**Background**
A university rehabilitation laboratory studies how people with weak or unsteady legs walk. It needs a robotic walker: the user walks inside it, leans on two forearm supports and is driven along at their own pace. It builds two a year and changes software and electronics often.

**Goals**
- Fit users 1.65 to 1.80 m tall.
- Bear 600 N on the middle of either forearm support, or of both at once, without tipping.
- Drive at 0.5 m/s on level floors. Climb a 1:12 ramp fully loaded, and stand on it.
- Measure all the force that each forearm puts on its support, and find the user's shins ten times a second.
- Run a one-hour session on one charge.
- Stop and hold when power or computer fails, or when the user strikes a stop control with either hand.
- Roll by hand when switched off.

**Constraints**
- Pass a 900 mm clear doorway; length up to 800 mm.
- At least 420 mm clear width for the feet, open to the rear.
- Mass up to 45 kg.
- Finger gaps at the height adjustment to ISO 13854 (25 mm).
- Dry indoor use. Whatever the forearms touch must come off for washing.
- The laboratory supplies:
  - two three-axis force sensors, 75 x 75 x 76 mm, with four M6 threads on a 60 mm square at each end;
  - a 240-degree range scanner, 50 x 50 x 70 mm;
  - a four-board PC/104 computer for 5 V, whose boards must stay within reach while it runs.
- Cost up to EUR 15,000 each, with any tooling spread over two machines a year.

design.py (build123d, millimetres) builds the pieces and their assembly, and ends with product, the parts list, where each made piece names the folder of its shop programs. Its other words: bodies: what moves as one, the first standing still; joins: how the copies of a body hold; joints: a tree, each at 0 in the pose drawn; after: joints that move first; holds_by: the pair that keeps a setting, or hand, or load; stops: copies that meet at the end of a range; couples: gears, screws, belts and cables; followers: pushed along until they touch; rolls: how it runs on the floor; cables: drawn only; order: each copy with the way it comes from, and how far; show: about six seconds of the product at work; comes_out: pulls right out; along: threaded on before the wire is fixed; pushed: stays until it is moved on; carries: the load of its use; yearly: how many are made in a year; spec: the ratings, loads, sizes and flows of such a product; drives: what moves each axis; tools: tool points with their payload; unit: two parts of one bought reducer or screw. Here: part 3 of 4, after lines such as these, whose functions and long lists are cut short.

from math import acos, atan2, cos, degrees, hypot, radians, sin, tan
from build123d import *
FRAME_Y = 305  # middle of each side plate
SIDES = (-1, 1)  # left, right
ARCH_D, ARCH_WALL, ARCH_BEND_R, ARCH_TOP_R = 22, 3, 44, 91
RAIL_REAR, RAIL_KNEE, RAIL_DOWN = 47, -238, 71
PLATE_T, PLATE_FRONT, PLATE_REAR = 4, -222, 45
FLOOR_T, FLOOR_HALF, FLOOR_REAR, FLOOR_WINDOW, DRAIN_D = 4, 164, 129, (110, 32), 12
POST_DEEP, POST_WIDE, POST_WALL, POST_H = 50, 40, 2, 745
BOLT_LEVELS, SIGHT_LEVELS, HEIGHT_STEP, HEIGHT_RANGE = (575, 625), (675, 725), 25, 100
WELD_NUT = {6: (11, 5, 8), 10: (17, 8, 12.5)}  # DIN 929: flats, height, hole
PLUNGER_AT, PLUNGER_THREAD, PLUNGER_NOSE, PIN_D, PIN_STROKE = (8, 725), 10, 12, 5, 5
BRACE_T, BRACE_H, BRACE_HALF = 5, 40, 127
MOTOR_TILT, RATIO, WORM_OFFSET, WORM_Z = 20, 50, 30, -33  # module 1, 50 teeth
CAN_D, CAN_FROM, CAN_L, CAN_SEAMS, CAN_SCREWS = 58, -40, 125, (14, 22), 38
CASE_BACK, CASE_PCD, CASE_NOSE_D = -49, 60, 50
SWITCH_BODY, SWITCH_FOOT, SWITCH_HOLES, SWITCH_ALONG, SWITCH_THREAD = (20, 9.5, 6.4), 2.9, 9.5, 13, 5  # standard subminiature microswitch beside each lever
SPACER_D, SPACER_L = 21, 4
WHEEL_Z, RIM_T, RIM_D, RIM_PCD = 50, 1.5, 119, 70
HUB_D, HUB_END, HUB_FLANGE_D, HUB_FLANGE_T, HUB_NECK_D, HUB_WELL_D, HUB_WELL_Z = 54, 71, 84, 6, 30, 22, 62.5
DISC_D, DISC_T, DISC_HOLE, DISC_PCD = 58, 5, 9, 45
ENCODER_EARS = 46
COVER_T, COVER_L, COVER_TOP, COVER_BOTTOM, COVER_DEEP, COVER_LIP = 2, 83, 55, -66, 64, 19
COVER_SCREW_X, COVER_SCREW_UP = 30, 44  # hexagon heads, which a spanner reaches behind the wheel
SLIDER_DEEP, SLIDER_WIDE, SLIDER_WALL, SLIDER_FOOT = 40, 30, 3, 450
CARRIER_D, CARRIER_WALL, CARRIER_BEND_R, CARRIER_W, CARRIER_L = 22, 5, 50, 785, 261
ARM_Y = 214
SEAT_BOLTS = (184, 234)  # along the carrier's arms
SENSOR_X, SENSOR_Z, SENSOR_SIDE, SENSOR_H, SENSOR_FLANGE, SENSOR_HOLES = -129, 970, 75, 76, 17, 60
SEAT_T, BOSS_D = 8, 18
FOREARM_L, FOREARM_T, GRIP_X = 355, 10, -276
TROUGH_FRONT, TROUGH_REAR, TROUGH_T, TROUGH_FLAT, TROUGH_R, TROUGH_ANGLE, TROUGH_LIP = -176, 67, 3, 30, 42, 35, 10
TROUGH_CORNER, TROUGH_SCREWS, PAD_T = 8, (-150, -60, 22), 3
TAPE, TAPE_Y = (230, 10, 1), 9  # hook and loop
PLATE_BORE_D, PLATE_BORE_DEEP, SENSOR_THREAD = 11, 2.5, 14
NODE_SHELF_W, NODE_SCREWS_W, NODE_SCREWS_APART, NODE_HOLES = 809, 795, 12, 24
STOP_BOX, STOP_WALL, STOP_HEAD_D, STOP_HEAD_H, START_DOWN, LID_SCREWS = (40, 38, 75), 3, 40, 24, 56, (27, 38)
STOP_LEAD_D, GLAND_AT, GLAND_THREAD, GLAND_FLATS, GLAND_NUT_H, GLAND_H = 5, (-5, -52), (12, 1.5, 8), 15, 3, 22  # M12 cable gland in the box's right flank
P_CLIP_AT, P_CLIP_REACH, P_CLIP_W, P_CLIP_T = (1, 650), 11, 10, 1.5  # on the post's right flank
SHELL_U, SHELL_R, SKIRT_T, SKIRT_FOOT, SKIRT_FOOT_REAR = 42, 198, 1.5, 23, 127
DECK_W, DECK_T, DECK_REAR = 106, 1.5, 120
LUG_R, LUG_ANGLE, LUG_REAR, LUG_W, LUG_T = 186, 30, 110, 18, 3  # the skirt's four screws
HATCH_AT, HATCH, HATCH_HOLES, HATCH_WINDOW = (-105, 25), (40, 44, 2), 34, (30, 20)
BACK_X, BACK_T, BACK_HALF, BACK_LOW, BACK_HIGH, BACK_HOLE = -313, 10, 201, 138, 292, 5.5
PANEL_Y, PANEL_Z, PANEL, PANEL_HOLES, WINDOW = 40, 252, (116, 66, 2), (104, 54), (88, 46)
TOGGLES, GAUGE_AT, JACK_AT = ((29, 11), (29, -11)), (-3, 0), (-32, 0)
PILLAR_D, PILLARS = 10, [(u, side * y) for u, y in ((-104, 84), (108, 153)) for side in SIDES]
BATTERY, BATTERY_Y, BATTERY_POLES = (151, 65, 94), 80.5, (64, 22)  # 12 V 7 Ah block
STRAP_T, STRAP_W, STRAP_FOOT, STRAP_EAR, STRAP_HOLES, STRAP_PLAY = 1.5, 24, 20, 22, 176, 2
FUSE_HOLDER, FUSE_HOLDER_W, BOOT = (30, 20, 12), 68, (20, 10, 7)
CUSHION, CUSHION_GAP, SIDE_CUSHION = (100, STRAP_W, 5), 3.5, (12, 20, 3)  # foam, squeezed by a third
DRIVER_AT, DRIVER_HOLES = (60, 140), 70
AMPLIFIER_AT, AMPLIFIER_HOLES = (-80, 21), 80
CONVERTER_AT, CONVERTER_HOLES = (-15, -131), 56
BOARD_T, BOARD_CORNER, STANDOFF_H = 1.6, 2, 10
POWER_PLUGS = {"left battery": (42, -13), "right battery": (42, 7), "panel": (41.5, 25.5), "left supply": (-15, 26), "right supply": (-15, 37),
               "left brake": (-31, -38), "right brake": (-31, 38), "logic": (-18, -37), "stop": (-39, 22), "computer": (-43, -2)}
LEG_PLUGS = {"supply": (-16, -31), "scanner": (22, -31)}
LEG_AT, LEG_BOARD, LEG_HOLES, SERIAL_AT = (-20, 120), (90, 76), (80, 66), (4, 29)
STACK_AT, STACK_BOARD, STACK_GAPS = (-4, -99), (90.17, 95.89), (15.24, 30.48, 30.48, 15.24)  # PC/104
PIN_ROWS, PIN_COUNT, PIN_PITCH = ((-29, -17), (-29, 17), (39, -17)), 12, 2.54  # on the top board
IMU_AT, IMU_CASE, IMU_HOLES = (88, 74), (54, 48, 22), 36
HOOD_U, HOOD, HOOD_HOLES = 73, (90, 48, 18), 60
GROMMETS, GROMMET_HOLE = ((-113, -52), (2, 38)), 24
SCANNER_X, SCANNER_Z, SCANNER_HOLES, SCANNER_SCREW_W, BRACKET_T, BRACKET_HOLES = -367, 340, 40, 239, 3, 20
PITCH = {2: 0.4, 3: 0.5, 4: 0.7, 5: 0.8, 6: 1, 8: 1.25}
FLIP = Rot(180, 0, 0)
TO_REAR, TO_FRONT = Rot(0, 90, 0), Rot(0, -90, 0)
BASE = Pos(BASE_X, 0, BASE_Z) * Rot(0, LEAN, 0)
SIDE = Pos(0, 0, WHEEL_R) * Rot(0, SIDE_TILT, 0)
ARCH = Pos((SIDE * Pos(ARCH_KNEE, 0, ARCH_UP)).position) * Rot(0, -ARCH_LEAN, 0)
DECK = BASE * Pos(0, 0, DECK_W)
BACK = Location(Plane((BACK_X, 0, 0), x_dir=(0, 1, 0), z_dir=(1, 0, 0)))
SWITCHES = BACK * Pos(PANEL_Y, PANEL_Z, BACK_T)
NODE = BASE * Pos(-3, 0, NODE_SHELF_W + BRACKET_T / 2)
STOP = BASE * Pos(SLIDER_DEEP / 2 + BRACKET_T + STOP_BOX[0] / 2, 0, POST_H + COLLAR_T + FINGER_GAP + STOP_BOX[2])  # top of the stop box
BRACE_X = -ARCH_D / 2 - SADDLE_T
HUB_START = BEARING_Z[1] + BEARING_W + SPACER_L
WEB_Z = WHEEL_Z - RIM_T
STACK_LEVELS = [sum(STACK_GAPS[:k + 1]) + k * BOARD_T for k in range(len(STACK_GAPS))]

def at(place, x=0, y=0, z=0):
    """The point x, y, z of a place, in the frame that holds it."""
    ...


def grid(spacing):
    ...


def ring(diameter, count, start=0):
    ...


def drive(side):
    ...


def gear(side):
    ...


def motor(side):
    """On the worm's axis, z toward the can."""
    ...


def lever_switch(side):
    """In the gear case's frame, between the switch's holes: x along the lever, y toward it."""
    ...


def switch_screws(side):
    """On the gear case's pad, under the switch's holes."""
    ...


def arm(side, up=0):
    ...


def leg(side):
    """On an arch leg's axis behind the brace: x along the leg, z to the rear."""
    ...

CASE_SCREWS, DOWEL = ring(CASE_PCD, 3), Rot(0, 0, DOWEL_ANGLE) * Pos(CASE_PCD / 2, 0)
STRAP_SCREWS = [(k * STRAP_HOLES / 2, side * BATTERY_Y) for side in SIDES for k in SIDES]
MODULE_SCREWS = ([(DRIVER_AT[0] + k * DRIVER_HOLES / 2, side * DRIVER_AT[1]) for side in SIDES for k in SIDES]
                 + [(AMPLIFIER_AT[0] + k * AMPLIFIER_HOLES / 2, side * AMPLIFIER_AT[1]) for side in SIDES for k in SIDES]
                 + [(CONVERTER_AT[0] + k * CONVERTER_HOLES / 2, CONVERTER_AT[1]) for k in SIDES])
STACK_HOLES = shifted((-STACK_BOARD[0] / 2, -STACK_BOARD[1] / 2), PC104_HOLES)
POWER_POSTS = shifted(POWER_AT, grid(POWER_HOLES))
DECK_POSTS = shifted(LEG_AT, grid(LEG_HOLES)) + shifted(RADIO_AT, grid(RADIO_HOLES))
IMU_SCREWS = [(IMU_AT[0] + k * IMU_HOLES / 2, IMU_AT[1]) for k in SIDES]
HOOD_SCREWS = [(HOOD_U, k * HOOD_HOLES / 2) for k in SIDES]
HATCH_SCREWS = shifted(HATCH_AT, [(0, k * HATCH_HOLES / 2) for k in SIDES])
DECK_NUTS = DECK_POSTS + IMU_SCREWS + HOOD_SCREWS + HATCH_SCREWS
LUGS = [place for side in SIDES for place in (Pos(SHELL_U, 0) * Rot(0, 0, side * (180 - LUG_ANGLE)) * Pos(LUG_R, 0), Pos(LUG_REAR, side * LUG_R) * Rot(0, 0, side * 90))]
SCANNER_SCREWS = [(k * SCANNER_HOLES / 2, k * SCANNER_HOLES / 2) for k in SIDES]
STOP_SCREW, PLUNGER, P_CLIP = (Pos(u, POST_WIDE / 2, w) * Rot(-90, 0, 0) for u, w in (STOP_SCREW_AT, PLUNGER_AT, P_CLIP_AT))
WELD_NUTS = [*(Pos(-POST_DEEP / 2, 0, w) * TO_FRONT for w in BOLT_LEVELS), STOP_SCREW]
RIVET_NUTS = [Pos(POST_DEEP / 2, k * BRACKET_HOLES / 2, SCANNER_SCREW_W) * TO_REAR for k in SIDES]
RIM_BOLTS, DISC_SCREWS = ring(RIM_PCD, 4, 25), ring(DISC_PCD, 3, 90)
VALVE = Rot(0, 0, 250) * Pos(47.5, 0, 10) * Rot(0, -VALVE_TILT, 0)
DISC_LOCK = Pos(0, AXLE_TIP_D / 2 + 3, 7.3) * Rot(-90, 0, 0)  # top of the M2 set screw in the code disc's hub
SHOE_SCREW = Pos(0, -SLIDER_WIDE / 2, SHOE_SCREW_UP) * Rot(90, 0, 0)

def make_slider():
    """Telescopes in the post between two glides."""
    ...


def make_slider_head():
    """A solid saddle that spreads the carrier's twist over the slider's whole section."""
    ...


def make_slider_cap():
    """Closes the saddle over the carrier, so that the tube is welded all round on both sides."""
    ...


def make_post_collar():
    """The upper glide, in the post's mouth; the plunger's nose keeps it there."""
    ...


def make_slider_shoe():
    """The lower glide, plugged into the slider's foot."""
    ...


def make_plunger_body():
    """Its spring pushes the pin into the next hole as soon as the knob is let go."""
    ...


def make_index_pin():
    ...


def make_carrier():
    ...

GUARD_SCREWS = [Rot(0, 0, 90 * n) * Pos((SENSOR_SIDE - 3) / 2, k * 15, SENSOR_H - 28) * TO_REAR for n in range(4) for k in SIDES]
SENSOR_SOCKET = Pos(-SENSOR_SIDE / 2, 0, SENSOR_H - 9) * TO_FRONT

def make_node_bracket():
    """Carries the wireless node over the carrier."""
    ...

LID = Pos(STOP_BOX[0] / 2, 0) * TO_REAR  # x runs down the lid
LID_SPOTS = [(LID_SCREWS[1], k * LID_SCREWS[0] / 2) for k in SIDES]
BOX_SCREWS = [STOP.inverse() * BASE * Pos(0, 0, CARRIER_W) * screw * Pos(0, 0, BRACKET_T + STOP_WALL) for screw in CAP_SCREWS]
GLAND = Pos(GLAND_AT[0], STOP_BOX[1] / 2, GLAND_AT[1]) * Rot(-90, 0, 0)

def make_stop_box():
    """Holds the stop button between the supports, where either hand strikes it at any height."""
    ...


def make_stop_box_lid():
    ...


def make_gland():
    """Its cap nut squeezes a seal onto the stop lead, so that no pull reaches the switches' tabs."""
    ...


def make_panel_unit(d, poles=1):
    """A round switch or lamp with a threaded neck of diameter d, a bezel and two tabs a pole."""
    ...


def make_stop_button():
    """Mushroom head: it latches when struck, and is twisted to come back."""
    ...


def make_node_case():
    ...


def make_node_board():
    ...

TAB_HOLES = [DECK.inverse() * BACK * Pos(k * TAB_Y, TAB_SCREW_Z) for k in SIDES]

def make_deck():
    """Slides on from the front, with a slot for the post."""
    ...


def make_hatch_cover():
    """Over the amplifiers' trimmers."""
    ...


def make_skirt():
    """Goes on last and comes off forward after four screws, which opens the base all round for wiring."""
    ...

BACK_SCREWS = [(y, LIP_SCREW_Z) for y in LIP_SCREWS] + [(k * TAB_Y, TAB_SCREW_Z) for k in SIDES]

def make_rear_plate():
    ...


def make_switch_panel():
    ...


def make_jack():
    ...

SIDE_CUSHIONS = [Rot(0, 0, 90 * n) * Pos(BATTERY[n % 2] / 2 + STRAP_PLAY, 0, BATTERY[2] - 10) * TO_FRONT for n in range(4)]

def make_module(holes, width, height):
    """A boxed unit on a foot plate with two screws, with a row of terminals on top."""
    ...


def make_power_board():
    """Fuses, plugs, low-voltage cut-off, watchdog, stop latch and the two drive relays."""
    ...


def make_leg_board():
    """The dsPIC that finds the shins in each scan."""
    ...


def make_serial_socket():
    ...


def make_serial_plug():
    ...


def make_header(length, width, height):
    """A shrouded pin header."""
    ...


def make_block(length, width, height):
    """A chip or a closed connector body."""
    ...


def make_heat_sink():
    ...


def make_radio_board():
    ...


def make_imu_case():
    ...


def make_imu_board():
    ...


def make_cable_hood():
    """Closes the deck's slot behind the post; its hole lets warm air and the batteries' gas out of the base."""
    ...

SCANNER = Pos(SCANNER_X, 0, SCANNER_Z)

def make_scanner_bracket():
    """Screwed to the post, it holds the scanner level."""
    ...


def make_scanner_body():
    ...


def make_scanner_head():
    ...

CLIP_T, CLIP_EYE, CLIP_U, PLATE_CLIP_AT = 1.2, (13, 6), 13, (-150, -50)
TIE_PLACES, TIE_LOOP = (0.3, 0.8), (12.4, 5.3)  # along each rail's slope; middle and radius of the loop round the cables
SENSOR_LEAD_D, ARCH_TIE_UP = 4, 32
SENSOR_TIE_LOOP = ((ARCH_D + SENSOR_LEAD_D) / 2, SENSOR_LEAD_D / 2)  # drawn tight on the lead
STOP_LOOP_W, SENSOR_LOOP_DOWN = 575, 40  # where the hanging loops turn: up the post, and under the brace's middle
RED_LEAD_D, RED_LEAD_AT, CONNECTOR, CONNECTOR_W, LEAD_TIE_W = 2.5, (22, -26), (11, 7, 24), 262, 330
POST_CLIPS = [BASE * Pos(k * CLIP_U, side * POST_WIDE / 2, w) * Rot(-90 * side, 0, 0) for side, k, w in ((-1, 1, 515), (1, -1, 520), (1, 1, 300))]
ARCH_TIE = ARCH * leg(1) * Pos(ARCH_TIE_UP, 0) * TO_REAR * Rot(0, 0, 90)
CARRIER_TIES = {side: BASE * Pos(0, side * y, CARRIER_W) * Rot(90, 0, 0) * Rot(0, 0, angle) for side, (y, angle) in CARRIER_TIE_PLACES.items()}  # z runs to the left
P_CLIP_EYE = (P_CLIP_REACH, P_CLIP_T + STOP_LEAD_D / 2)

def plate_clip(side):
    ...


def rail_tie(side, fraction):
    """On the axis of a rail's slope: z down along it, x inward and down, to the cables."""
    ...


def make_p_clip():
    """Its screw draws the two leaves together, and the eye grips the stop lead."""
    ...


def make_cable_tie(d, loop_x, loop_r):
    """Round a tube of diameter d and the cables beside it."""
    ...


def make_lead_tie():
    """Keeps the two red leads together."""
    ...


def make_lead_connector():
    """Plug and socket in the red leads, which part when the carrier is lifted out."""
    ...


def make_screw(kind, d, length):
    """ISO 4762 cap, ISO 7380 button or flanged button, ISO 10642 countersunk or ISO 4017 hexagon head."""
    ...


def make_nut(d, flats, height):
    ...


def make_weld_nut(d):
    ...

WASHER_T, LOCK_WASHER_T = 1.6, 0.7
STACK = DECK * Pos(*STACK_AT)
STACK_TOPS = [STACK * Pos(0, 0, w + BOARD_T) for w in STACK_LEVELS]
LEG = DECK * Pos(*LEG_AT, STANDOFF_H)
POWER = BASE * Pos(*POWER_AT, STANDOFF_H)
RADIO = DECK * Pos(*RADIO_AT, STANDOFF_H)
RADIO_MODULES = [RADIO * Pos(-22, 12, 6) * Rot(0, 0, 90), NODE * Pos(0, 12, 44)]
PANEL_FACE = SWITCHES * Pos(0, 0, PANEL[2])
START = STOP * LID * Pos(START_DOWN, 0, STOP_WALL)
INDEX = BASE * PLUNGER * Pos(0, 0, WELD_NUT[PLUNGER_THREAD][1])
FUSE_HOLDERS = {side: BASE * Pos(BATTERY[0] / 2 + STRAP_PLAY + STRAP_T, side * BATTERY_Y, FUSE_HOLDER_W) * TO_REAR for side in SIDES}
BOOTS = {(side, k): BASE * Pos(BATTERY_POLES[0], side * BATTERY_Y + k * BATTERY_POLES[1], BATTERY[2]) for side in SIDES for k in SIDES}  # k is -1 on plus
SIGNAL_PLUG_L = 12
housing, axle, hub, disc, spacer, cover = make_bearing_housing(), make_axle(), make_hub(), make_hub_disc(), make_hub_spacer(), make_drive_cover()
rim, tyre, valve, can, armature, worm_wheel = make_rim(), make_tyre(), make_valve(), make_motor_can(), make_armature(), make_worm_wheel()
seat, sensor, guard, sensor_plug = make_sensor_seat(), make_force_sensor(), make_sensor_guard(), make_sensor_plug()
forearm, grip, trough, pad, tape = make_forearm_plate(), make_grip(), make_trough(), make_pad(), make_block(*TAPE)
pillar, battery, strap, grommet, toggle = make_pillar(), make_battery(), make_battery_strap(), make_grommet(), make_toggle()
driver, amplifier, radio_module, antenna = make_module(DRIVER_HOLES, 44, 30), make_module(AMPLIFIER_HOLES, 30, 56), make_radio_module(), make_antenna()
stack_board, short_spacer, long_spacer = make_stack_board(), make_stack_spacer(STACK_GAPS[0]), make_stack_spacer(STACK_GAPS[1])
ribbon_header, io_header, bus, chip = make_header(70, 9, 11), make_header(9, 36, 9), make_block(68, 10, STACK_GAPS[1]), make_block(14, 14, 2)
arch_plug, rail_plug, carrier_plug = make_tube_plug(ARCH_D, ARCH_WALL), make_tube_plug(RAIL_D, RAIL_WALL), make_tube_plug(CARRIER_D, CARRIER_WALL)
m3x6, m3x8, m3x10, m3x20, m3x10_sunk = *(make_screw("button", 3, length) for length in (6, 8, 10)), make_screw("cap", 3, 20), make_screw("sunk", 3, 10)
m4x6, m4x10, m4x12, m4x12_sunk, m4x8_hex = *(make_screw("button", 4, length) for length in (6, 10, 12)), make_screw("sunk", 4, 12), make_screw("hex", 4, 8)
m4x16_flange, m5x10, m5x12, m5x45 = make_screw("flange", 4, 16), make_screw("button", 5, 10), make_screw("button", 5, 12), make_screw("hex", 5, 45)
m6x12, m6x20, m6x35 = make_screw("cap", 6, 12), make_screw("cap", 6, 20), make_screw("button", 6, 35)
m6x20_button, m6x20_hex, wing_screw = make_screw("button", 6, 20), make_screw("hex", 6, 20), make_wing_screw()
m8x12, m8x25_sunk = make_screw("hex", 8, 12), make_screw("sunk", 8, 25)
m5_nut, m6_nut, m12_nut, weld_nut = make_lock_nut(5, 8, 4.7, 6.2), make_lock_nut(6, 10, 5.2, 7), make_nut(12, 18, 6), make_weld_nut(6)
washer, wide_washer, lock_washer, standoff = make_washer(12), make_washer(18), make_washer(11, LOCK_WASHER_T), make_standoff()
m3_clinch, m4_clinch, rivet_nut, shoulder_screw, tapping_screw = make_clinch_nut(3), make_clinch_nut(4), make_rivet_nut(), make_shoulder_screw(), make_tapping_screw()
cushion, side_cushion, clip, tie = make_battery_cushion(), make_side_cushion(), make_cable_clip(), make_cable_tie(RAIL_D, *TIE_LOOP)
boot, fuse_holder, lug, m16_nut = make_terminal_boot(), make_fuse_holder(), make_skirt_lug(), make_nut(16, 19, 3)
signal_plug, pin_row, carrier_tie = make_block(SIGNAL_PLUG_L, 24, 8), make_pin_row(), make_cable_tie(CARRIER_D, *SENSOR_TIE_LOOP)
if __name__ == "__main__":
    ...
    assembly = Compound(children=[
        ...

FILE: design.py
        *[gear(side) * Pos(0, k * ENCODER_EARS / 2, CASE_BACK - 2) * FLIP * m3x6 for side in SIDES for k in SIDES],  # Encoder screw
        *[SIDE * Pos(0, side * (FRAME_Y - PLATE_T / 2)) * Rot(0, 0, 90 + 90 * side) * cover for side in SIDES],  # Drive cover
        *[SIDE * Pos(k * COVER_SCREW_X, side * (FRAME_Y + PLATE_T / 2), COVER_SCREW_UP) * Rot(-90 * side, 0, 0) * m4x8_hex for side in SIDES for k in SIDES],  # Cover screw
        *[SIDE * Pos(k * COVER_SCREW_X, side * (FRAME_Y - PLATE_T / 2 - COVER_T), COVER_SCREW_UP) * Rot(90 * side, 0, 0) * m4_clinch for side in SIDES for k in SIDES],  # Cover nut
        *[drive(side) * Pos(0, 0, HUB_START - SPACER_L) * spacer for side in SIDES],  # Hub spacer
        *[drive(side) * hub for side in SIDES],  # Hub
        *[drive(side) * Pos(0, 0, WHEEL_Z) * rim for side in SIDES],  # Rim
        *[drive(side) * Pos(0, 0, WHEEL_Z) * tyre for side in SIDES],  # Tyre
        *[drive(side) * Pos(0, 0, WHEEL_Z) * VALVE * valve for side in SIDES],  # Valve
        *[drive(side) * Pos(x, y, WEB_Z - HUB_FLANGE_T) * FLIP * m6x20_hex for side in SIDES for x, y in RIM_BOLTS],  # Rim bolt
        *[drive(side) * Pos(x, y, WHEEL_Z + RIM_T) * m6_nut for side in SIDES for x, y in RIM_BOLTS],  # Rim nut
        *[drive(side) * Pos(0, 0, HUB_WELL_Z) * wide_washer for side in SIDES],  # Axle washer
        *[drive(side) * Pos(0, 0, HUB_WELL_Z + WASHER_T) * lock_washer for side in SIDES],  # Lock washer
        *[drive(side) * Pos(0, 0, HUB_WELL_Z + WASHER_T + LOCK_WASHER_T) * m6x12 for side in SIDES],  # Axle screw
        *[drive(side) * Pos(0, 0, HUB_END) * disc for side in SIDES],  # Hub disc
        *[drive(side) * Pos(x, y, HUB_END + DISC_T) * m4x12_sunk for side in SIDES for x, y in DISC_SCREWS],  # Disc screw

        *[BASE * Pos(0, side * BATTERY_Y) * battery for side in SIDES],  # Battery
        *[BASE * Pos(0, side * BATTERY_Y) * strap for side in SIDES],  # Battery strap
        *[BASE * Pos(0, side * BATTERY_Y, BATTERY[2] + CUSHION_GAP - CUSHION[2]) * cushion for side in SIDES],  # Battery cushion
        *[BASE * Pos(0, side * BATTERY_Y) * place * side_cushion for side in SIDES for place in SIDE_CUSHIONS],  # Side cushion
        *[place * boot for place in BOOTS.values()],  # Terminal boot
        *[place * fuse_holder for place in FUSE_HOLDERS.values()],  # Fuse holder
        *[BASE * Pos(u, y, STRAP_T) * m4_clinch for u, y in STRAP_SCREWS[1::2]],  # Strap nut
        *[BASE * Pos(u, y, -FLOOR_T) * FLIP * m4x10 for u, y in STRAP_SCREWS[1::2]],  # Strap screw
        *[BASE * Pos(u, y) * shoulder_screw for u, y in STRAP_SCREWS[::2]],  # Shoulder screw
        *[BASE * Pos(DRIVER_AT[0], side * DRIVER_AT[1]) * driver for side in SIDES],  # Motor driver
        *[BASE * Pos(AMPLIFIER_AT[0], side * AMPLIFIER_AT[1]) * amplifier for side in SIDES],  # Bridge amplifier
        BASE * Pos(*CONVERTER_AT) * make_module(CONVERTER_HOLES, 28, 28),  # Converter-1
        *[BASE * Pos(u, y, 2) * m4x6 for u, y in MODULE_SCREWS],  # Module screw
        *[place * Pos(u, y) * standoff for place, spots in ((BASE, POWER_POSTS), (DECK, DECK_POSTS)) for u, y in spots],  # Standoff
        *[place * Pos(u, y, STANDOFF_H + BOARD_T) * m3x6 for place, spots in ((BASE, POWER_POSTS), (DECK, DECK_POSTS)) for u, y in spots],  # Board screw
        POWER * make_power_board(),  # Power board-1
        *[BASE * Pos(u, y) * pillar for u, y in PILLARS],  # Pillar
        *[BASE * Pos(u, y, -FLOOR_T) * FLIP * m5x12 for u, y in PILLARS],  # Pillar screw
        DECK * make_deck(),  # Deck-1
        *[DECK * Pos(u, y, -DECK_T) * FLIP * m3_clinch for u, y in DECK_NUTS],  # Deck nut
        *[DECK * place * Pos(0, 0, -DECK_T) * FLIP * m4_clinch for place in TAB_HOLES],  # Tab nut
        BASE * Pos(0, 0, SKIRT_FOOT) * make_skirt(),  # Skirt-1
        *[DECK * place * Pos(0, 0, -DECK_T - LUG_T) * lug for place in LUGS],  # Skirt lug
        *[DECK * place * m4x6 for place in LUGS],  # Skirt screw
        DECK * Pos(*HATCH_AT) * make_hatch_cover(),  # Hatch cover-1
        *[DECK * Pos(u, y, HATCH[2]) * m3x6 for u, y in HATCH_SCREWS],  # Hatch screw
        *[DECK * Pos(u, y) * m5x12 for u, y in PILLARS],  # Deck screw
        *[DECK * Pos(u, y) * grommet for u, y in GROMMETS],  # Grommet
        BACK * make_rear_plate(),  # Rear plate-1
        *[BACK * Pos(y, z, BACK_T) * m4x16_flange for y, z in BACK_SCREWS],  # Rear screw
        SWITCHES * make_switch_panel(),  # Switch panel-1
        *[PANEL_FACE * Pos(x, y) * m4x12 for x, y in grid(PANEL_HOLES)],  # Panel screw
        *[SWITCHES * Pos(x, y) * toggle for x, y in TOGGLES],  # Toggle switch
        *[PANEL_FACE * Pos(x, y) * m12_nut for x, y in TOGGLES],  # Toggle nut
        PANEL_FACE * Pos(*GAUGE_AT) * make_panel_unit(16),  # Battery gauge-1
        SWITCHES * Pos(*GAUGE_AT) * FLIP * m16_nut,  # Gauge nut-1

        PANEL_FACE * Pos(*JACK_AT) * make_jack(),  # Charging socket-1
        SWITCHES * Pos(*JACK_AT) * FLIP * make_nut(8, 13, 4),  # Socket nut-1

        *[STACK * Pos(0, 0, w) * stack_board for w in STACK_LEVELS],  # Computer board
        *[place * Pos(x, y) * short_spacer for place in (STACK, STACK_TOPS[2]) for x, y in STACK_HOLES],  # Short spacer
        *[place * Pos(x, y) * long_spacer for place in STACK_TOPS[:2] for x, y in STACK_HOLES],  # Long spacer
        *[place * Pos(0, -43) * ribbon_header for place in STACK_TOPS[:3]],  # Ribbon header
        *[place * Pos(0, -32) * bus for place in STACK_TOPS[:2]],  # Bus connector
        *[place * Pos(-40, y) * io_header for place in STACK_TOPS for y in (-19, 19)],  # Signal header
        *[place * Pos(-44.5 - SIGNAL_PLUG_L / 2, -19, 0.5) * signal_plug for place in STACK_TOPS[2:]],  # Signal plug
        STACK_TOPS[3] * Pos(-44.5 - SIGNAL_PLUG_L / 2, 19, 0.5) * make_block(SIGNAL_PLUG_L, 14, 8),  # Watchdog plug-1
        STACK_TOPS[3] * Pos(0, -42) * make_header(62, 8, 9),  # Top header-1
        STACK_TOPS[3] * Pos(39, 16) * make_header(9, 24, 12),  # Supply header-1
        STACK_TOPS[0] * Pos(5, 10) * make_heat_sink(),  # Heat sink-1
        *[place * Pos(x, y) * chip for place in STACK_TOPS[1::2] for x, y in ((-16, -10), (8, -12), (-10, 22), (16, 18))],  # Chip
        *[STACK * Pos(x, y, -DECK_T) * FLIP * m3x6 for x, y in STACK_HOLES],  # Stack screw
        *[STACK_TOPS[3] * Pos(x, y) * m3x6 for x, y in STACK_HOLES],  # Top screw
        *[STACK_TOPS[3] * Pos(x, y) * pin_row for x, y in PIN_ROWS],  # Pin row
        LEG * make_leg_board(),  # Leg board-1
        LEG * Pos(*SERIAL_AT, BOARD_T) * make_serial_socket(),  # Serial socket-1
        LEG * Pos(*SERIAL_AT, BOARD_T + 6) * make_serial_plug(),  # Serial plug-1
        RADIO * make_radio_board(),  # Radio board-1
        RADIO_MODULES[0] * radio_module,  # Radio module-1
        RADIO_MODULES[0] * Pos(0, 0, 9) * antenna,  # Radio antenna-1
        DECK * Pos(*IMU_AT) * make_imu_case(),  # IMU case-1
        DECK * Pos(*IMU_AT, IMU_CASE[2] - 7) * make_imu_board(),  # IMU board-1
        *[DECK * Pos(u, y, IMU_CASE[2] - 7 + BOARD_T) * m3x20 for u, y in IMU_SCREWS],  # IMU screw
        DECK * Pos(HOOD_U, 0) * make_cable_hood(),  # Cable hood-1
        *[DECK * Pos(u, y, 3) * m3x8 for u, y in HOOD_SCREWS],  # Hood screw
        SCANNER * make_scanner_bracket(),  # Scanner bracket-1
        SCANNER * make_scanner_body(),  # Scanner body-1
        SCANNER * make_scanner_head(),  # Scanner head-1
        *[SCANNER * Pos(x, y, -BRACKET_T) * FLIP * m3x8 for x, y in SCANNER_SCREWS],  # Scanner screw
        *[BASE * place * rivet_nut for place in RIVET_NUTS],  # Rivet nut
        *[BASE * place * Pos(0, 0, BRACKET_T) * m4x12 for place in RIVET_NUTS],  # Bracket screw
        *[place * clip for place in (*POST_CLIPS, *map(plate_clip, SIDES))],  # Cable clip
        *[rail_tie(side, fraction) * tie for side in SIDES for fraction in TIE_PLACES],  # Cable tie
        ARCH_TIE * make_cable_tie(ARCH_D, *SENSOR_TIE_LOOP),  # Arch tie-1
        *[place * carrier_tie for place in CARRIER_TIES.values()],  # Carrier tie
        BASE * P_CLIP * make_p_clip(),  # Lead clamp-1
        BASE * P_CLIP * Pos(0, 0, 2 * P_CLIP_T) * make_screw("button", 3, 5),  # Lead clamp screw-1
        BASE * Pos(*RED_LEAD_AT, LEAD_TIE_W) * make_lead_tie(),  # Lead tie-1
        BASE * Pos(*RED_LEAD_AT, CONNECTOR_W) * make_lead_connector(),  # Lead connector-1

        BASE * Pos(0, 0, SLIDER_FOOT) * make_slider(),  # Slider-1
        BASE * Pos(0, 0, CARRIER_W) * make_carrier(),  # Carrier-1
        BASE * Pos(0, 0, CARRIER_W) * make_slider_head(),  # Slider head-1
        BASE * Pos(0, 0, CARRIER_W) * make_slider_cap(),  # Slider cap-1
        BASE * Pos(0, 0, POST_H) * make_post_collar(),  # Post collar-1
        BASE * Pos(0, 0, SLIDER_FOOT) * make_slider_shoe(),  # Slider shoe-1
        BASE * Pos(0, 0, SLIDER_FOOT) * SHOE_SCREW * tapping_screw,  # Shoe screw-1
        *[BASE * Pos(CARRIER_L, side * ARM_Y, CARRIER_W) * TO_REAR * carrier_plug for side in SIDES],  # Carrier plug
        *[BASE * place * weld_nut for place in WELD_NUTS],  # Weld nut
        *[BASE * Pos(POST_DEEP / 2, 0, w) * TO_REAR * Rot(0, 0, 90) * wing_screw for w in BOLT_LEVELS],  # Wing screw
        BASE * STOP_SCREW * Pos(0, 0, WELD_NUT[6][1]) * make_screw("button", 6, 16),  # Stop screw-1
        BASE * PLUNGER * make_weld_nut(PLUNGER_THREAD),  # Plunger nut-1
        INDEX * make_plunger_body(),  # Plunger body-1
        INDEX * make_index_pin(),  # Index pin-1
        BASE * make_node_bracket(),  # Node bracket-1
        *[STOP * place * m4x12 for place in BOX_SCREWS],  # Node bracket screw
        STOP * make_stop_box(),  # Stop box-1
        STOP * GLAND * make_gland(),  # Cable gland-1
        STOP * GLAND * Pos(0, 0, -STOP_WALL) * FLIP * make_nut(GLAND_THREAD[0], GLAND_FLATS, GLAND_NUT_H),  # Gland nut-1
        STOP * make_panel_unit(16, 2),  # Stop switch-1
        STOP * make_stop_button(),  # Stop button-1
        STOP * Pos(0, 0, -STOP_WALL) * FLIP * m16_nut,  # Stop nut-1
        STOP * LID * make_stop_box_lid(),  # Stop box lid-1
        *[STOP * LID * Pos(x, y, STOP_WALL) * tapping_screw for x, y in LID_SPOTS],  # Lid screw
        START * make_panel_unit(12),  # Start button-1
        START * Pos(0, 0, -STOP_WALL) * FLIP * m12_nut,  # Start nut-1
        NODE * make_node_case(),  # Node case-1
        NODE * Pos(0, 0, 30) * make_node_board(),  # Node board-1
        RADIO_MODULES[1] * radio_module,  # Node radio-1
        RADIO_MODULES[1] * Pos(0, 4, 5) * Rot(0, 0, 16) * Rot(-80, 0, 0) * Pos(0, 0, 1.9) * antenna,  # Node antenna-1
        *[NODE * Pos(k * NODE_HOLES / 2, 0, -BRACKET_T) * FLIP * m3x10 for k in SIDES],  # Node screw
        *[arm(side) * seat for side in SIDES],  # Sensor seat
        *[BASE * Pos(u, side * ARM_Y, CARRIER_W - CARRIER_D / 2) * FLIP * washer for side in SIDES for u in SEAT_BOLTS],  # Seat washer
        *[BASE * Pos(u, side * ARM_Y, CARRIER_W - CARRIER_D / 2 - WASHER_T) * FLIP * m6x35 for side in SIDES for u in SEAT_BOLTS],  # Seat screw
        arm(-1) * sensor,  # Left force sensor-1
        arm(1) * sensor,  # Right force sensor-1
        *[arm(side) * guard for side in SIDES],  # Sensor guard
        *[arm(side) * place * m3x6 for side in SIDES for place in GUARD_SCREWS],  # Guard screw
        *[arm(side) * SENSOR_SOCKET * sensor_plug for side in SIDES],  # Sensor plug
        *[arm(side, -SEAT_T) * Pos(x, y) * FLIP * m6x20 for side in SIDES for x, y in grid((SENSOR_HOLES, SENSOR_HOLES))],  # Sensor screw
        *[arm(side, SENSOR_H) * forearm for side in SIDES],  # Forearm plate
        *[arm(side, SENSOR_H + FOREARM_T - PLATE_BORE_DEEP) * Pos(x, y) * m6x20_button for side in SIDES for x, y in grid((SENSOR_HOLES, SENSOR_HOLES))],  # Plate screw
        *[arm(side, SENSOR_H + FOREARM_T) * Pos(GRIP_X, 0) * grip for side in SIDES],  # Grip
        *[arm(side, SENSOR_H) * Pos(GRIP_X, 0) * FLIP * m8x25_sunk for side in SIDES],  # Grip screw
        *[arm(side, SENSOR_H + FOREARM_T) * trough for side in SIDES],  # Trough
        *[arm(side, SENSOR_H + FOREARM_T + TROUGH_T) * Pos(x, 0) * m3x10_sunk for side in SIDES for x in TROUGH_SCREWS],  # Trough screw
        *[arm(side, SENSOR_H + FOREARM_T + TROUGH_T) * Pos((TROUGH_FRONT + TROUGH_REAR) / 2, k * TAPE_Y) * tape for side in SIDES for k in SIDES],  # Pad tape
        *[arm(side, SENSOR_H + FOREARM_T) * pad for side in SIDES],  # Pad
    ])


# ================================================================ wiring
def b(u, y, w):
    return at(BASE, u, y, w)


def lead(d, colour, *points, carried=0):
    """A cable through points, of which the first few ride on the arm carrier."""
    points = [Vector(p) for p in points]
    ways = [(q - p).normalized() for p, q in zip(points, points[1:])]
    ways = [ways[0], *((p + q).normalized() for p, q in zip(ways, ways[1:])), ways[-1]]
    return {"d": d, "finish": f"{colour} rubber",
            "through": [["carrier" if k < carried else "frame", [round(v, 1) for v in p], [round(v, 3) for v in way]] for k, (p, way) in enumerate(zip(points, ways))]}


def power_plug(name, rise=14, shift=0):
    x, y = POWER_PLUGS[name]
    return [at(POWER, x, y + shift, 8), at(POWER, x, y + shift, 8 + rise)]


def leg_plug(name):
    return [at(LEG, *LEG_PLUGS[name], 8), at(LEG, *LEG_PLUGS[name], 20)]


def from_stack(level, y, slot):
    """From a signal header, in a loop, down through one of nine places in the front grommet."""
    x, across = [*ring(12.6, 8), (0, 0)][slot]
    u, v = GROMMETS[0][0] + x, GROMMETS[0][1] + across
    start = at(BASE.inverse() * STACK_TOPS[level], -44.5 - SIGNAL_PLUG_L * (level > 1), y, 4.5)
    top = start.Z + (0, 8, 14, 14)[3 - level]
    knee = [b(u + 10, v - 6, top - 18 if level > 1 else top - 3)]
    return [b(*start), b(start.X - 14, start.Y + 2, (start.Z + top) / 2), *knee, b(u, v, DECK_W + 6), b(u, v, DECK_W - 12)]


def round_battery(side, w, gap):
    """From under the front grommet to the room beside a battery."""
    cross = [b(-100, -20, w), b(-94, 40, w)] if side > 0 else [b(-96, -68, w + 4)]
    return [*cross, b(-87, side * 100, w), b(-76, side * (115 + gap), w), b(-30, side * (120 + gap), w)]


def round_front(side, w, gap):
    """From the power board, along the floor and round a battery's front, so that its way out to the rear stays free."""
    return [b(26, side * 40, w + 16), b(0, side * 45, w), b(-50, side * 43, w), b(-74, side * 43, w + 2), b(-90, side * 60, w + 8), b(-89, side * 96, w + 14), b(-76, side * (115 + gap), w + 20), b(-30, side * (117 + gap), w + 22)]


def along_rail(side, u, lane):
    """Down between floor and skirt, through the ties on the lower rail and the clip on the side plate."""
    third = 3.3 * (lane == 0)
    return [b(u, side * 170, 36), b(u - 4, side * 174, 8), b(u - 2, side * 177, -18),
            *(at(rail_tie(side, fraction), TIE_LOOP[0] + third, 2.3 * lane * side, z) for fraction in TIE_PLACES for z in (-6, 6)),
            at(SIDE, RAIL_KNEE + 20, side * (FRAME_Y - 16 + 2 * lane - third), -RAIL_DOWN + 2 * lane + third),
            *(at(plate_clip(side), 4 * lane * side, y, CLIP_T + CLIP_EYE[1] / 2) for y in (8, -8))]


def converter_top(u):
    return [b(CONVERTER_AT[0] + u, CONVERTER_AT[1], 42), b(CONVERTER_AT[0] + u, CONVERTER_AT[1], 28)]


def driver_top(side, u):
    return [b(DRIVER_AT[0] + u, side * DRIVER_AT[1], 44), b(DRIVER_AT[0] + u, side * DRIVER_AT[1], 30)]


def amplifier_top(side, u):
    return [b(AMPLIFIER_AT[0] + u, side * AMPLIFIER_AT[1], 70), b(AMPLIFIER_AT[0] + u, side * AMPLIFIER_AT[1], 56)]


def pole(side, k):
    return [at(BOOTS[side, k], BOOT[0] - 6, 0, 4), at(BOOTS[side, k], BOOT[0] + 1, -k, 3)]


def fuse_end(side, k):
    """The top (-1) or the bottom (1) of a pack's fuse holder."""
    return [at(FUSE_HOLDERS[side], k * (FUSE_HOLDER[0] / 2 + out), 0, 3.5 + out / 4) for out in (0, 7)]


def to_panel(n, spot, x, depth):
    """The nth lead of the panel's harness, in a loop that lets the rear plate come 150 away before its plug is pulled."""
    end = [at(SWITCHES, spot[0] + x, spot[1], -depth - out) for out in (10, 0)]
    near = at(BASE.inverse(), *end[0])
    return [*power_plug("panel", 12, 2.5 * n - 6), b(96, 4 + 3 * n, 48), b(62, -14 + 3 * n, 54), b(44, -8 + 3 * n, 72), b(62, 3 * n, 86), b(near.X - 8, near.Y - 0.3 * near.Y, (near.Z + 86) / 2), *end]


ALONG_POST = b(0, 0, 1) - b(0, 0, 0)


def u_turn(start, end, outward):
    """Half a circle from start to end that bulges outward, with a short straight before and after it."""
    middle, spoke, outward = (start + end) / 2, (start - end) / 2, outward.normalized()
    return [start - outward * 8, *(middle + spoke * cos(a) + outward * spoke.length * sin(a) for a in map(radians, range(0, 181, 30))), end - outward * 8]


def from_sensor(side, *bow):
    """From the plug in a slack bow to the tie on the carrier. Both ends rise together, so the measuring flange feels no pull at any height."""
    return [*(at(arm(side) * SENSOR_SOCKET, z=z) for z in (38, 62)), *bow, *(at(CARRIER_TIES[side], SENSOR_TIE_LOOP[0], 0, side * z) for z in (-14, -6, 6, 12))]


def sensor_loop():
    """The right sensor's lead hangs in a U behind the brace, rises through the tie on the arch, and falls over the brace's front."""
    place, inside, top = ARCH * leg(1), SENSOR_TIE_LOOP[0], ARCH_TIE_UP + 12
    up = at(place, 1) - at(place)
    return [*u_turn(at(place, -SENSOR_LOOP_DOWN, inside + 14, 32), at(place, -SENSOR_LOOP_DOWN, inside), -up), at(place, ARCH_TIE_UP - 6, inside),
            *u_turn(at(place, top, inside), at(place, top, inside + 12, BRACE_X - BRACE_T - 4), up), at(place, -BRACE_H / 2, inside + 12, BRACE_X - BRACE_T - 4)]


def stop_loop():
    """The stop lead hangs in a U beside the post, rises through its clamp, and turns down again."""
    u, y, top = P_CLIP_AT[0] + P_CLIP_EYE[0], POST_WIDE / 2 + P_CLIP_EYE[1], P_CLIP_AT[1] + 16
    return [*u_turn(b(u + 14, y + 34, STOP_LOOP_W), b(u, y, STOP_LOOP_W), -ALONG_POST), b(u, y, P_CLIP_AT[1] - 8), *u_turn(b(u, y, top), b(u - 35, y, top), ALONG_POST)]


def switch_lead(side):
    """From the brake's terminals, across the gear case's inner face, to the lever's switch."""
    over = ((38, 30, -49), (34, 31, -54), (24, 32, -55), (0, 34, -52), (-17, 24, -52), (-24, 0, -52), (-26, -22, -49), (-24, -38, -40))
    return [*(at(gear(side), x, side * y, z) for x, y, z in over), *(at(gear(side) * lever_switch(side), 0, -SWITCH_FOOT - out) for out in (13, 3))]


def to_amplifier(side):
    """Through the rear grommet, with a spare loop beside the post."""
    u, y = GROMMETS[1][0], GROMMETS[1][1] + 4 * side
    return [b(u - 2, y, 150), b(u, y, DECK_W + 4), b(u + 4, y - 1, DECK_W - 20), *u_turn(b(u + 10, y - 1, 32), b(u - 18, y - 1, 32), -ALONG_POST), b(-24, y - 2, 72),
            b(-42, 24 if side > 0 else 8, 86), *amplifier_top(side, 22)]


NAMES = {-1: "left", 1: "right"}
# Supply: two 12 V 7 Ah packs, each with booted tabs, its own 20 A fuse on the strap and its own plug, in series on the power board: 24 V.
#   The charging socket joins behind F4 (3 A).
# 24 V logic rail, 2 A: F3 (3 A), main switch (lower toggle), a cut-off at 21 V, then the converter, both bridge amplifiers and the battery gauge, which beeps under 23 V.
# 24 V drive rail, 13.5 A rated and 25 A peak for moments: relays K1 and K2 in series, then a 15 A fuse (F1, F2) and 2.5 mm2 to each H-bridge driver.
# Motors, 6.8 A rated and 12.5 A peak each: two cores of 1.5 mm2 from the driver along the lower rail. The driver limits the current to 12.5 A and reports it;
#   the computer allows more than 6.8 A for 10 s, and a thermal cut-out in the motor backs it up.
# Stop loop, 0.4 A: F5, drive switch (upper toggle), the stop button's first contact, the start button or the latch K3's own contact, then both freewheel levers' switches,
#   to the coils of K1, K2, K3 and both brakes; back by the watchdog, the stop button's second contact and the charging socket's break contact.
#   When any of these opens, the drivers lose their supply and the springs put the brakes on, which stop it in about 0.2 s; only the start button brings them back.
#   So it can't start or run with a wheel out of gear. Each lever's switch has two of the four cores of its brake's lead; the stop lead has six.
#   One bridged stop contact leaves the other, and a short between the two blows F5.
# 5 V rail, 6 A, from the converter: computer stack, and from it the leg board, scanner, encoders, radio, IMU and wireless node.
# Inputs of the stack: force sensors by their amplifiers (16 bit), encoders (counters), leg board (RS-232), radio and IMU (serial), motor currents,
#   and from the power board the latch's state, the battery's volts and the point between K1 and K2, which shows a welded contact.
# Outputs of the stack: PWM and direction to each driver, zero while the latch is open; the heartbeat, held back if a force is out of range or a contact is welded.
#   With the supports unloaded or the battery under 22 V it slows to a halt. The scanner talks to the leg board (RS-232).
# Slack for the height: the stop lead, between its gland and its clamp, and the right sensor's lead, between its ties on carrier and arch, each hang in a U that rises 50 as the supports rise 100.
#   The left sensor's lead hangs free from its tie on the carrier to its spare loop under the deck; the red leads slide in the post's clip, from a loop behind the stack.
CABLES = [
    *[lead(3.5, "red", *pole(side, -1), b(89, side * BATTERY_Y - 8, 96), *fuse_end(side, -1)[::-1]) for side in SIDES],
    *[lead(3.5, "red", *fuse_end(side, 1), b(96, side * 62, 36), b(112, side * 34, 44), *power_plug(f"{NAMES[side]} battery", 14, -3.6)[::-1]) for side in SIDES],
    *[lead(3.5, "black", *pole(side, 1), b(95, side * BATTERY_Y + 19, 80), b(98, side * BATTERY_Y + 10, 50), b(104, side * 52, 42), b(114, side * 26, 50),
           *power_plug(f"{NAMES[side]} battery", 16, 3.6)[::-1]) for side in SIDES],
    *[lead(2, "red", *to_panel(2 + 2 * n + (k > 0), spot, 8 * k, 33)) for n, spot in enumerate(TOGGLES) for k in SIDES],
    lead(3, "black", *to_panel(0, JACK_AT, 0, 13)), lead(3, "black", *to_panel(1, GAUGE_AT, 0, 31)),
    lead(STOP_LEAD_D, "black", at(STOP, -3.5, -4, -31), at(STOP, -4, -4, -37), at(STOP, -4.5, -2, -44.5), at(STOP, -5, 3.5, -50),
         *(at(STOP * GLAND, z=z) for z in (-GLAND_THREAD[2], 0, GLAND_H - 4, GLAND_H + 2)),
         *(at(STOP * GLAND, 0, 18 - 18 * cos(a), GLAND_H + 2 + 18 * sin(a)) for a in map(radians, (30, 60, 90))), at(STOP * GLAND, 0, 28, GLAND_H + 20), *stop_loop(),
         *(at(clip, 0, y, CLIP_T + CLIP_EYE[1] / 2) for clip in POST_CLIPS[1:] for y in (-10, 10)), b(10, 36, 150), b(GROMMETS[1][0] + 6, GROMMETS[1][1], DECK_W + 4), b(10, 36, 92),
         b(20, 32, 72), b(35, 25, 50), *power_plug("stop", 10)[::-1], carried=12),
    lead(3, "black", at(START, 0, 0, -31), at(STOP, -12, 0, -48), at(STOP, -8, 2, -38), at(STOP, -3.5, 2.5, -31), carried=4),
    lead(4, "red", *power_plug("logic", 12), b(46, -38, 44), *round_front(-1, 22, 4), b(-14, -123, 54), *converter_top(13)),
    lead(4, "grey", *converter_top(4)[::-1], *round_battery(-1, 54, 6)[::-1], b(-92, -42, 74), *amplifier_top(-1, -6)),
    lead(4, "grey", *amplifier_top(-1, 8)[::-1], b(AMPLIFIER_AT[0] + 8, 0, 82), *amplifier_top(1, 8)),
    *[lead(5, "black", *power_plug(f"{NAMES[side]} supply"), b(50, 4 + side * 32, 40), *round_front(side, 10, 4), b(16, side * 122, 36), b(40, side * 132, 52), *driver_top(side, -4)) for side in SIDES],
    *[lead(3, "black", *power_plug(f"{NAMES[side]} brake", 10), b(40, side * 40, 36), *round_front(side, 16, 8), b(14, side * 124, 44), b(36, side * 156, 46), *along_rail(side, 50, 0),
           *(at(motor(side), x, side * y, z) for x, y, z in ((24, 32, 80), (22, 30, 40), (20, 18, 0), (14, 18, -26), (8, 14, -36)))) for side in SIDES],
    *[lead(2, "black", *switch_lead(side)) for side in SIDES],
    *[lead(5, "black", *driver_top(side, 18)[::-1], b(74, side * 156, 56), *along_rail(side, 66, 1),
           at(motor(side), 0, side * 44, 62), at(motor(side), 0, side * 41, 42), at(motor(side), 0, side * CAN_D / 2, 37)) for side in SIDES],
    *[lead(4, "black", *from_stack(1, 19 + 8 * side, 5 + 2 * side), *round_battery(side, 64, 12), b(30, side * 156, 58), *along_rail(side, 58, -1),
           at(SIDE, -70, side * 262, -56), at(SIDE, 0, side * 252, -54), at(SIDE, 40, side * 250, -42), at(gear(side), 42, side * 4, CASE_BACK - 5.5), at(gear(side), 26, 0, CASE_BACK - 5.5))
      for side in SIDES],
    *[lead(4, "blue", *from_stack(2, -19 + 8 * side, 3 + side), *round_battery(side, 72, 6), b(16, side * 140, 62), *driver_top(side, -18)) for side in SIDES],
    *[lead(4, "blue", *from_stack(3, -19 + 8 * side, (6, 1)[side > 0]), b(-108, -38 if side < 0 else -6, 80), *amplifier_top(side, -20)) for side in SIDES],
    *[lead(3, colour, *from_stack(0, -19 + 6 * k, (5, 8)[k > 0]), *round_battery(-1, 82 + 2 * k, 5)[:-1], b(-44 + 3 * k, -128, 74), *converter_top(-12 + 3 * k))
      for k, colour in ((-1, "red"), (1, "black"))],
    lead(3, "orange", *from_stack(3, 19, 0), b(-84, -40, 84), b(-20, -36, 82), b(24, -30, 70), b(36, -14, 46), *power_plug("computer", 10)[::-1]),
    lead(3, "orange", at(STACK_TOPS[2], -44.5, 30, 4.5), b(-66, -60, 190), b(-72, -10, 170), b(-50, 60, 152), *leg_plug("supply")[::-1]),
    lead(4, "grey", at(LEG, *SERIAL_AT, BOARD_T + 46), at(LEG, *SERIAL_AT, BOARD_T + 56), b(-30, 128, 176), b(-56, 70, 146), b(-64, 0, 126), b(-68, -56, 126), b(-60, -74, 127), at(STACK_TOPS[0], -44.5, 24, 4.5)),
    lead(4, "black", at(SCANNER, 8, 25, 10), at(SCANNER, 8, 40, 8), b(48, 66, 152), *leg_plug("scanner")[::-1]),
    lead(3, "black", at(DECK, IMU_AT[0], IMU_AT[1] - 9, IMU_CASE[2] - 2), b(IMU_AT[0], 58, 138), b(96, 20, 136), b(100, -20, 132), b(70, -60, 130), b(48, -80, 126), at(STACK_TOPS[0], 44, 18, 1)),
    lead(3, "blue", at(RADIO, 14, 4, 3.6), at(RADIO, 14, 6, 14), b(84, -118, 130), b(60, -102, 128), at(STACK_TOPS[0], 44, 0, 1)),
    *[lead(RED_LEAD_D, "red", at(NODE, 6 * k, -23, 10), at(NODE, 6 * k, -32, 6), b(22 + 4 * k, -30, 790), b(22 + 3 * k, -27, 760), b(26 + 8 * k, -28 - 4 * k, 640),
           *(at(POST_CLIPS[0], 3.5 + 1.3 * k, y, CLIP_T + 3) for y in (10, -10)), b(25 + 2 * k, -26, 430),
           *(b(RED_LEAD_AT[0] + apart * k, RED_LEAD_AT[1], w + up) for w, apart, half in ((LEAD_TIE_W, RED_LEAD_D / 2, 4), (CONNECTOR_W, RED_LEAD_D / 2 + 0.5, 14)) for up in (half, -half)),
           b(21 + 2 * k, -31, 150), b(32, -36, 124 - 2 * k), b(50 - 2 * k, -44, 146), b(56 - 2 * k, -62, 206), b(48, -80 + 4 * k, 236), at(STACK_TOPS[3], 39, 16 + 4 * k, 12), carried=4) for k in SIDES],
    lead(SENSOR_LEAD_D, "black", *from_sensor(-1, (-276, -196, 1016), (-322, -150, 992)), (-346, -78, 986), (-359, -62, 973), (-362, -46, 930), (-368, -32, 860),
         (-386, -28, 800), (-420, 6, 735), (-462, 22, 650), (-476, 28, 590), (-462, 32, 510), (-436, 34, 430), *to_amplifier(-1), carried=10),
    lead(SENSOR_LEAD_D, "black", *from_sensor(1, (-257, 205, 1021), (-296, 180, 985), (-324, 160, 967)), (-333, 105, 958), (-333, 99, 948), (-332, 98, 936), *sensor_loop(),
         (-400, 100, 830), (-408, 96, 768), (-440, 88, 655), (-464, 80, 562), (-460, 66, 500), (-436, 48, 420), *to_amplifier(1), carried=12),
]


# ================================================================ product
def named(piece, *numbers):
    return [f"{piece}-{n}" for n in numbers]


def every(piece, count, start=1):
    return named(piece, *range(start, start + count))


def share(n, **counts):
    """The copies that belong to the first (left) or second (right) side."""
    return [copy for piece, count in counts.items() for copy in every(piece.replace("_", " "), count, (n - 1) * count + 1)]


def made(piece, material, finish):
    return {piece: {"folder": piece.lower().replace(" ", "_"), "material": material, "finish": finish}}


def bought(name, finish, material, grams, **more):
    return {"bought": name, "finish": finish, "material": material, "grams": grams, **more}


def thread(d, place, length, male=False, pitch=None):
    """A thread that runs down from a place."""
    return {"male": male, "d": d, "pitch": pitch or PITCH[d], "from": list(at(place)), "to": list(at(place, z=-length))}


def way(place, x=0, y=0, z=0):
    return [round(v, 5) for v in at(place, x, y, z) - at(place)]


def put(copies, direction, travel):
    return {"put": copies if isinstance(copies, list) else [copies], "from": direction, "travel": travel}


def led_in(copies, *moves):
    """Put along several straight moves, each a direction and a length, listed from the place outward."""
    return {"put": copies, "path": [[round(v * length, 3) for v in direction] for direction, length in moves]}


STEEL, STAINLESS, ALUMINIUM, SHEET_ALUMINIUM = "structural steel S355", "stainless steel 304", "aluminium 6061-T6", "aluminium 5052-H32"
FRAME_PAINT, BLACK, POLISHED = "#454b50 paint", "#17181c paint", "polished stainless steel"
GEARMOTOR = f"worm gearbox motor 24 V 120 W, {RATIO}:1, 60 rpm, 12 mm hollow shaft, with thermal cut-out, 0.15 N m spring-applied brake, freewheel lever and switch pad"
LEVER_SWITCH = "sealed subminiature microswitch, normally open, 24 V 2 A, with a pin of 2 mm stroke"
STOP_UNIT, PLUNGER_UNIT = "emergency stop 16 mm, latching 40 mm mushroom, two normally closed contacts, 24 V 3 A", "spring index plunger M10x1 with a 5 mm pin and knob"
WHEEL_UNIT, CASTER_UNIT = "pneumatic wheel 2.50-4 on a two-piece steel rim", "swivel caster 150 x 36, double ball race, 150 kg"
ENCODER, FORCE_SENSOR = "optical shaft encoder 1000 lines, 5 V, 6 mm bore", "three-axis force sensor 1.1 kN and 2.2 kN"
COMPUTER, SCANNER_UNIT = "PC/104-Plus computer stack with acquisition and counter boards, 5 V 12 W", "laser range scanner 240 degrees, 5 V 2.5 W"
RADIO_UNIT, NODE_UNIT = "ZigBee serial receiver 5 V 0.3 W", "wireless inertial node 5 V 0.5 W"
CASE_THREADS = {side: [thread(6, Pos(x, y, -PLATE_T / 2), 13) for x, y in CASE_SCREWS] + [thread(3, Pos(0, k * ENCODER_EARS / 2, CASE_BACK) * FLIP, 6) for k in SIDES]
                + [thread(2, place, SWITCH_THREAD) for place in switch_screws(side)] for side in SIDES}
SENSOR_THREADS = [thread(6, end * Pos(x, y), SENSOR_THREAD) for end in (FLIP, Pos(0, 0, SENSOR_H)) for x, y in grid((SENSOR_HOLES, SENSOR_HOLES))]

PIECES = {
    # The frame is welded first; its two stainless tubes are then buffed and taped, and plates and post are painted
    **made("Arch", STAINLESS, POLISHED), **made("Lower rail", STAINLESS, POLISHED), **made("Side plate", STEEL, FRAME_PAINT), **made("Floor", STEEL, FRAME_PAINT),
    **made("Caster wedge", STEEL, FRAME_PAINT), **made("Post", STEEL, FRAME_PAINT), **made("Brace", STEEL, FRAME_PAINT), **made("Brace spacer", STEEL, FRAME_PAINT), **made("Brace saddle", ALUMINIUM, "aluminium"),
    **made("Bearing housing", ALUMINIUM, "aluminium"), **made("Axle", "alloy steel 42CrMo4", "blackened steel"), **made("Hub spacer", ALUMINIUM, "aluminium"),
    **made("Hub", ALUMINIUM, "aluminium"), **made("Hub disc", ALUMINIUM, "aluminium"), **made("Drive cover", "steel DC01", BLACK),

    **made("Battery strap", SHEET_ALUMINIUM, "aluminium"), **made("Battery cushion", "foam", "#26262b foam"), **made("Side cushion", "foam", "#26262b foam"),
    **made("Pillar", ALUMINIUM, "aluminium"), **made("Deck", "steel DC01", BLACK), **made("Skirt", "steel DC01", BLACK), **made("Skirt lug", "steel DC01", BLACK),
    **made("Hatch cover", SHEET_ALUMINIUM, "aluminium"), **made("Stop box", "PA12", "black plastic"), **made("Stop box lid", "PA12", "black plastic"),
    **made("Post collar", "PA12", "dark grey plastic"), **made("Slider shoe", "PA12", "dark grey plastic"), **made("Slider head", STEEL, "chrome"), **made("Slider cap", STEEL, "chrome"),
    **made("Rear plate", "acrylic", "#9aa4aa plastic"), **made("Switch panel", SHEET_ALUMINIUM, "aluminium"),
    **made("Power board", "FR4", "green"), **made("Leg board", "FR4", "green"), **made("IMU case", "PA12", "black plastic"), **made("Cable hood", "PA12", "black plastic"),
    **made("Scanner bracket", SHEET_ALUMINIUM, "aluminium"), **made("Node bracket", STAINLESS, "stainless steel"),
    **made("Slider", STEEL, "chrome"), **made("Carrier", STEEL, "chrome"), **made("Sensor seat", ALUMINIUM, "aluminium"),
    **made("Forearm plate", ALUMINIUM, "aluminium"), **made("Grip", ALUMINIUM, "aluminium"), **made("Trough", SHEET_ALUMINIUM, BLACK), **made("Pad", "foam", "#26262b foam"),

    "Arch plug": bought("ribbed tube plug 22 x 3", "grey rubber", "rubber", 2), "Rail plug": bought("ribbed tube plug 20 x 2.5", "black rubber", "rubber", 2),
    "Carrier plug": bought("ribbed tube plug 22 x 5", "black rubber", "rubber", 2),
    "Caster plate": bought(CASTER_UNIT, "zinc steel", "steel", 380), "Caster fork": bought(CASTER_UNIT, "zinc steel", "steel", 480),
    "Caster hub": bought(CASTER_UNIT, "dark grey paint", "steel", 260), "Caster tyre": bought(CASTER_UNIT, "black rubber", "rubber", 330),
    "Inner ring": {"bought": "BEARING 6202"}, "Outer ring": {"bought": "BEARING 6202"}, "Circlip": bought("circlip DIN 472 35x1.5", "blackened steel", "spring steel", 3.5, flexible=True),
    "Gear key": bought("parallel key DIN 6885 A 4x4x25", "steel", "steel", 3), "Hub key": bought("parallel key DIN 6885 A 5x5x20", "steel", "steel", 4),
    **{f"{NAMES[side].title()} gear case": bought(GEARMOTOR, "aluminium", "aluminium A380", 280, threads=CASE_THREADS[side]) for side in SIDES},
    "Lever switch": bought(LEVER_SWITCH, "black plastic", "PBT-GF30", 2.5), "Switch pin": bought(LEVER_SWITCH, "#c0281e plastic", "acetal (POM)", 0.1),
    "Motor can": bought(GEARMOTOR, "#5c5f63 paint", "steel", 690), "Armature": bought(GEARMOTOR, "copper", "steel", 655), "Worm wheel": bought(GEARMOTOR, "bronze", "phosphor bronze", 190),
    "Output shaft": bought(GEARMOTOR, "steel", "steel", 65), "Clutch dog": bought(GEARMOTOR, "steel", "steel", 20), "Freewheel lever": bought(GEARMOTOR, "blackened steel", "steel", 25),
    "Brake": bought(GEARMOTOR, "blackened steel", "steel", 75), "Brake disc": bought(GEARMOTOR, "dark grey plastic", "bakelite", 3),
    "Encoder": bought(ENCODER, "black plastic", "PBT-GF30", 14), "Encoder disc": bought(ENCODER, "aluminium", "aluminium", 3, threads=[thread(2, DISC_LOCK * Pos(0, 0, -1), 2)]),
    "Rim": bought(WHEEL_UNIT, "zinc steel", "steel", 380), "Tyre": bought(WHEEL_UNIT, "#2b2b2d rubber", "rubber", 600), "Valve": bought(WHEEL_UNIT, "black plastic", "brass", 6),
    "Battery": bought("sealed lead-acid battery 12 V 7 Ah", "dark grey plastic", "ABS", 2400),
    "Terminal boot": bought("fully insulated Faston 250 receptacle", "black plastic", "PA6", 1.5), "Fuse holder": bought("self-adhesive in-line fuse holder with a 20 A blade fuse", "black plastic", "PA6", 8),
    "Motor driver": bought("H-bridge motor driver 24 V 15 A with current limit and current output", "#27408b paint", "aluminium", 110),
    "Bridge amplifier": bought("three-channel strain gauge amplifier 24 V 2 W", "grey plastic", "ABS", 120),
    "Converter": bought("potted DC-DC converter 24 V to 5 V 30 W", "aluminium", "aluminium", 70),
    "Standoff": bought("hexagon standoff M3 x 10, male and female", "brass", "brass", 2, threads=[thread(3, Pos(), 4, True), thread(3, Pos(0, 0, STANDOFF_H), 7)]),
    "Grommet": bought("rubber grommet for a 24 mm hole", "black rubber", "rubber", 2),
    "Toggle switch": bought("toggle switch 24 V 20 A", "chrome", "PA6-GF30", 22, threads=[thread(12, Pos(0, 0, 10), 10, True, 1)]),
    "Stop switch": bought(STOP_UNIT, "black plastic", "PA6-GF30", 12, threads=[thread(16, Pos(), 14, True, 1)]), "Stop button": bought(STOP_UNIT, "#c0281e plastic", "PA6", 10),
    "Start button": bought("push button 12 mm, normally open, 24 V 2 A", "dark grey plastic", "PA6-GF30", 6, threads=[thread(12, Pos(), 14, True, 1)]),
    "Battery gauge": bought("battery gauge 16 mm for 24 V lead-acid, 0.2 W, with low-charge beeper", "#c0281e plastic", "PA6-GF30", 12, threads=[thread(16, Pos(), 14, True, 1)]),
    **dict.fromkeys(("Stop nut", "Gauge nut"), bought("panel nut M16x1", "zinc steel", "brass", 3, threads=[thread(16, Pos(0, 0, 3), 3, pitch=1)])),
    "Cable gland": {"bought": "GLAND M12"},
    "Gland nut": bought("lock nut M12x1.5 for a cable gland", "zinc steel", "brass", 2, threads=[thread(GLAND_THREAD[0], Pos(0, 0, GLAND_NUT_H), GLAND_NUT_H, pitch=GLAND_THREAD[1])]),
    "Charging socket": {"bought": "JACK 5.5x2.1"},  # three-pole: the plug opens its break contact
    "Computer board": bought(COMPUTER, "#3d6b4a plastic", "FR4", 55),
    "Short spacer": bought(COMPUTER, "brass", "brass", 2, threads=[thread(3, Pos(0, 0, STACK_GAPS[0]), STACK_GAPS[0])]), "Long spacer": bought(COMPUTER, "brass", "brass", 4),
    "Ribbon header": bought(COMPUTER, "#d9d6c8 plastic", "PBT-GF30", 8), "Bus connector": bought(COMPUTER, "black plastic", "PBT-GF30", 22),
    "Signal header": bought(COMPUTER, "#c9ccc8 plastic", "PBT-GF30", 3), "Top header": bought(COMPUTER, "#232838 plastic", "PBT-GF30", 6),
    "Pin row": bought(COMPUTER, "#8d9088 plastic", "PBT-GF30", 1.5),
    "Signal plug": bought(COMPUTER, "#d9d6c8 plastic", "PA6", 2), "Watchdog plug": bought(COMPUTER, "#d9762b plastic", "PA6", 1),
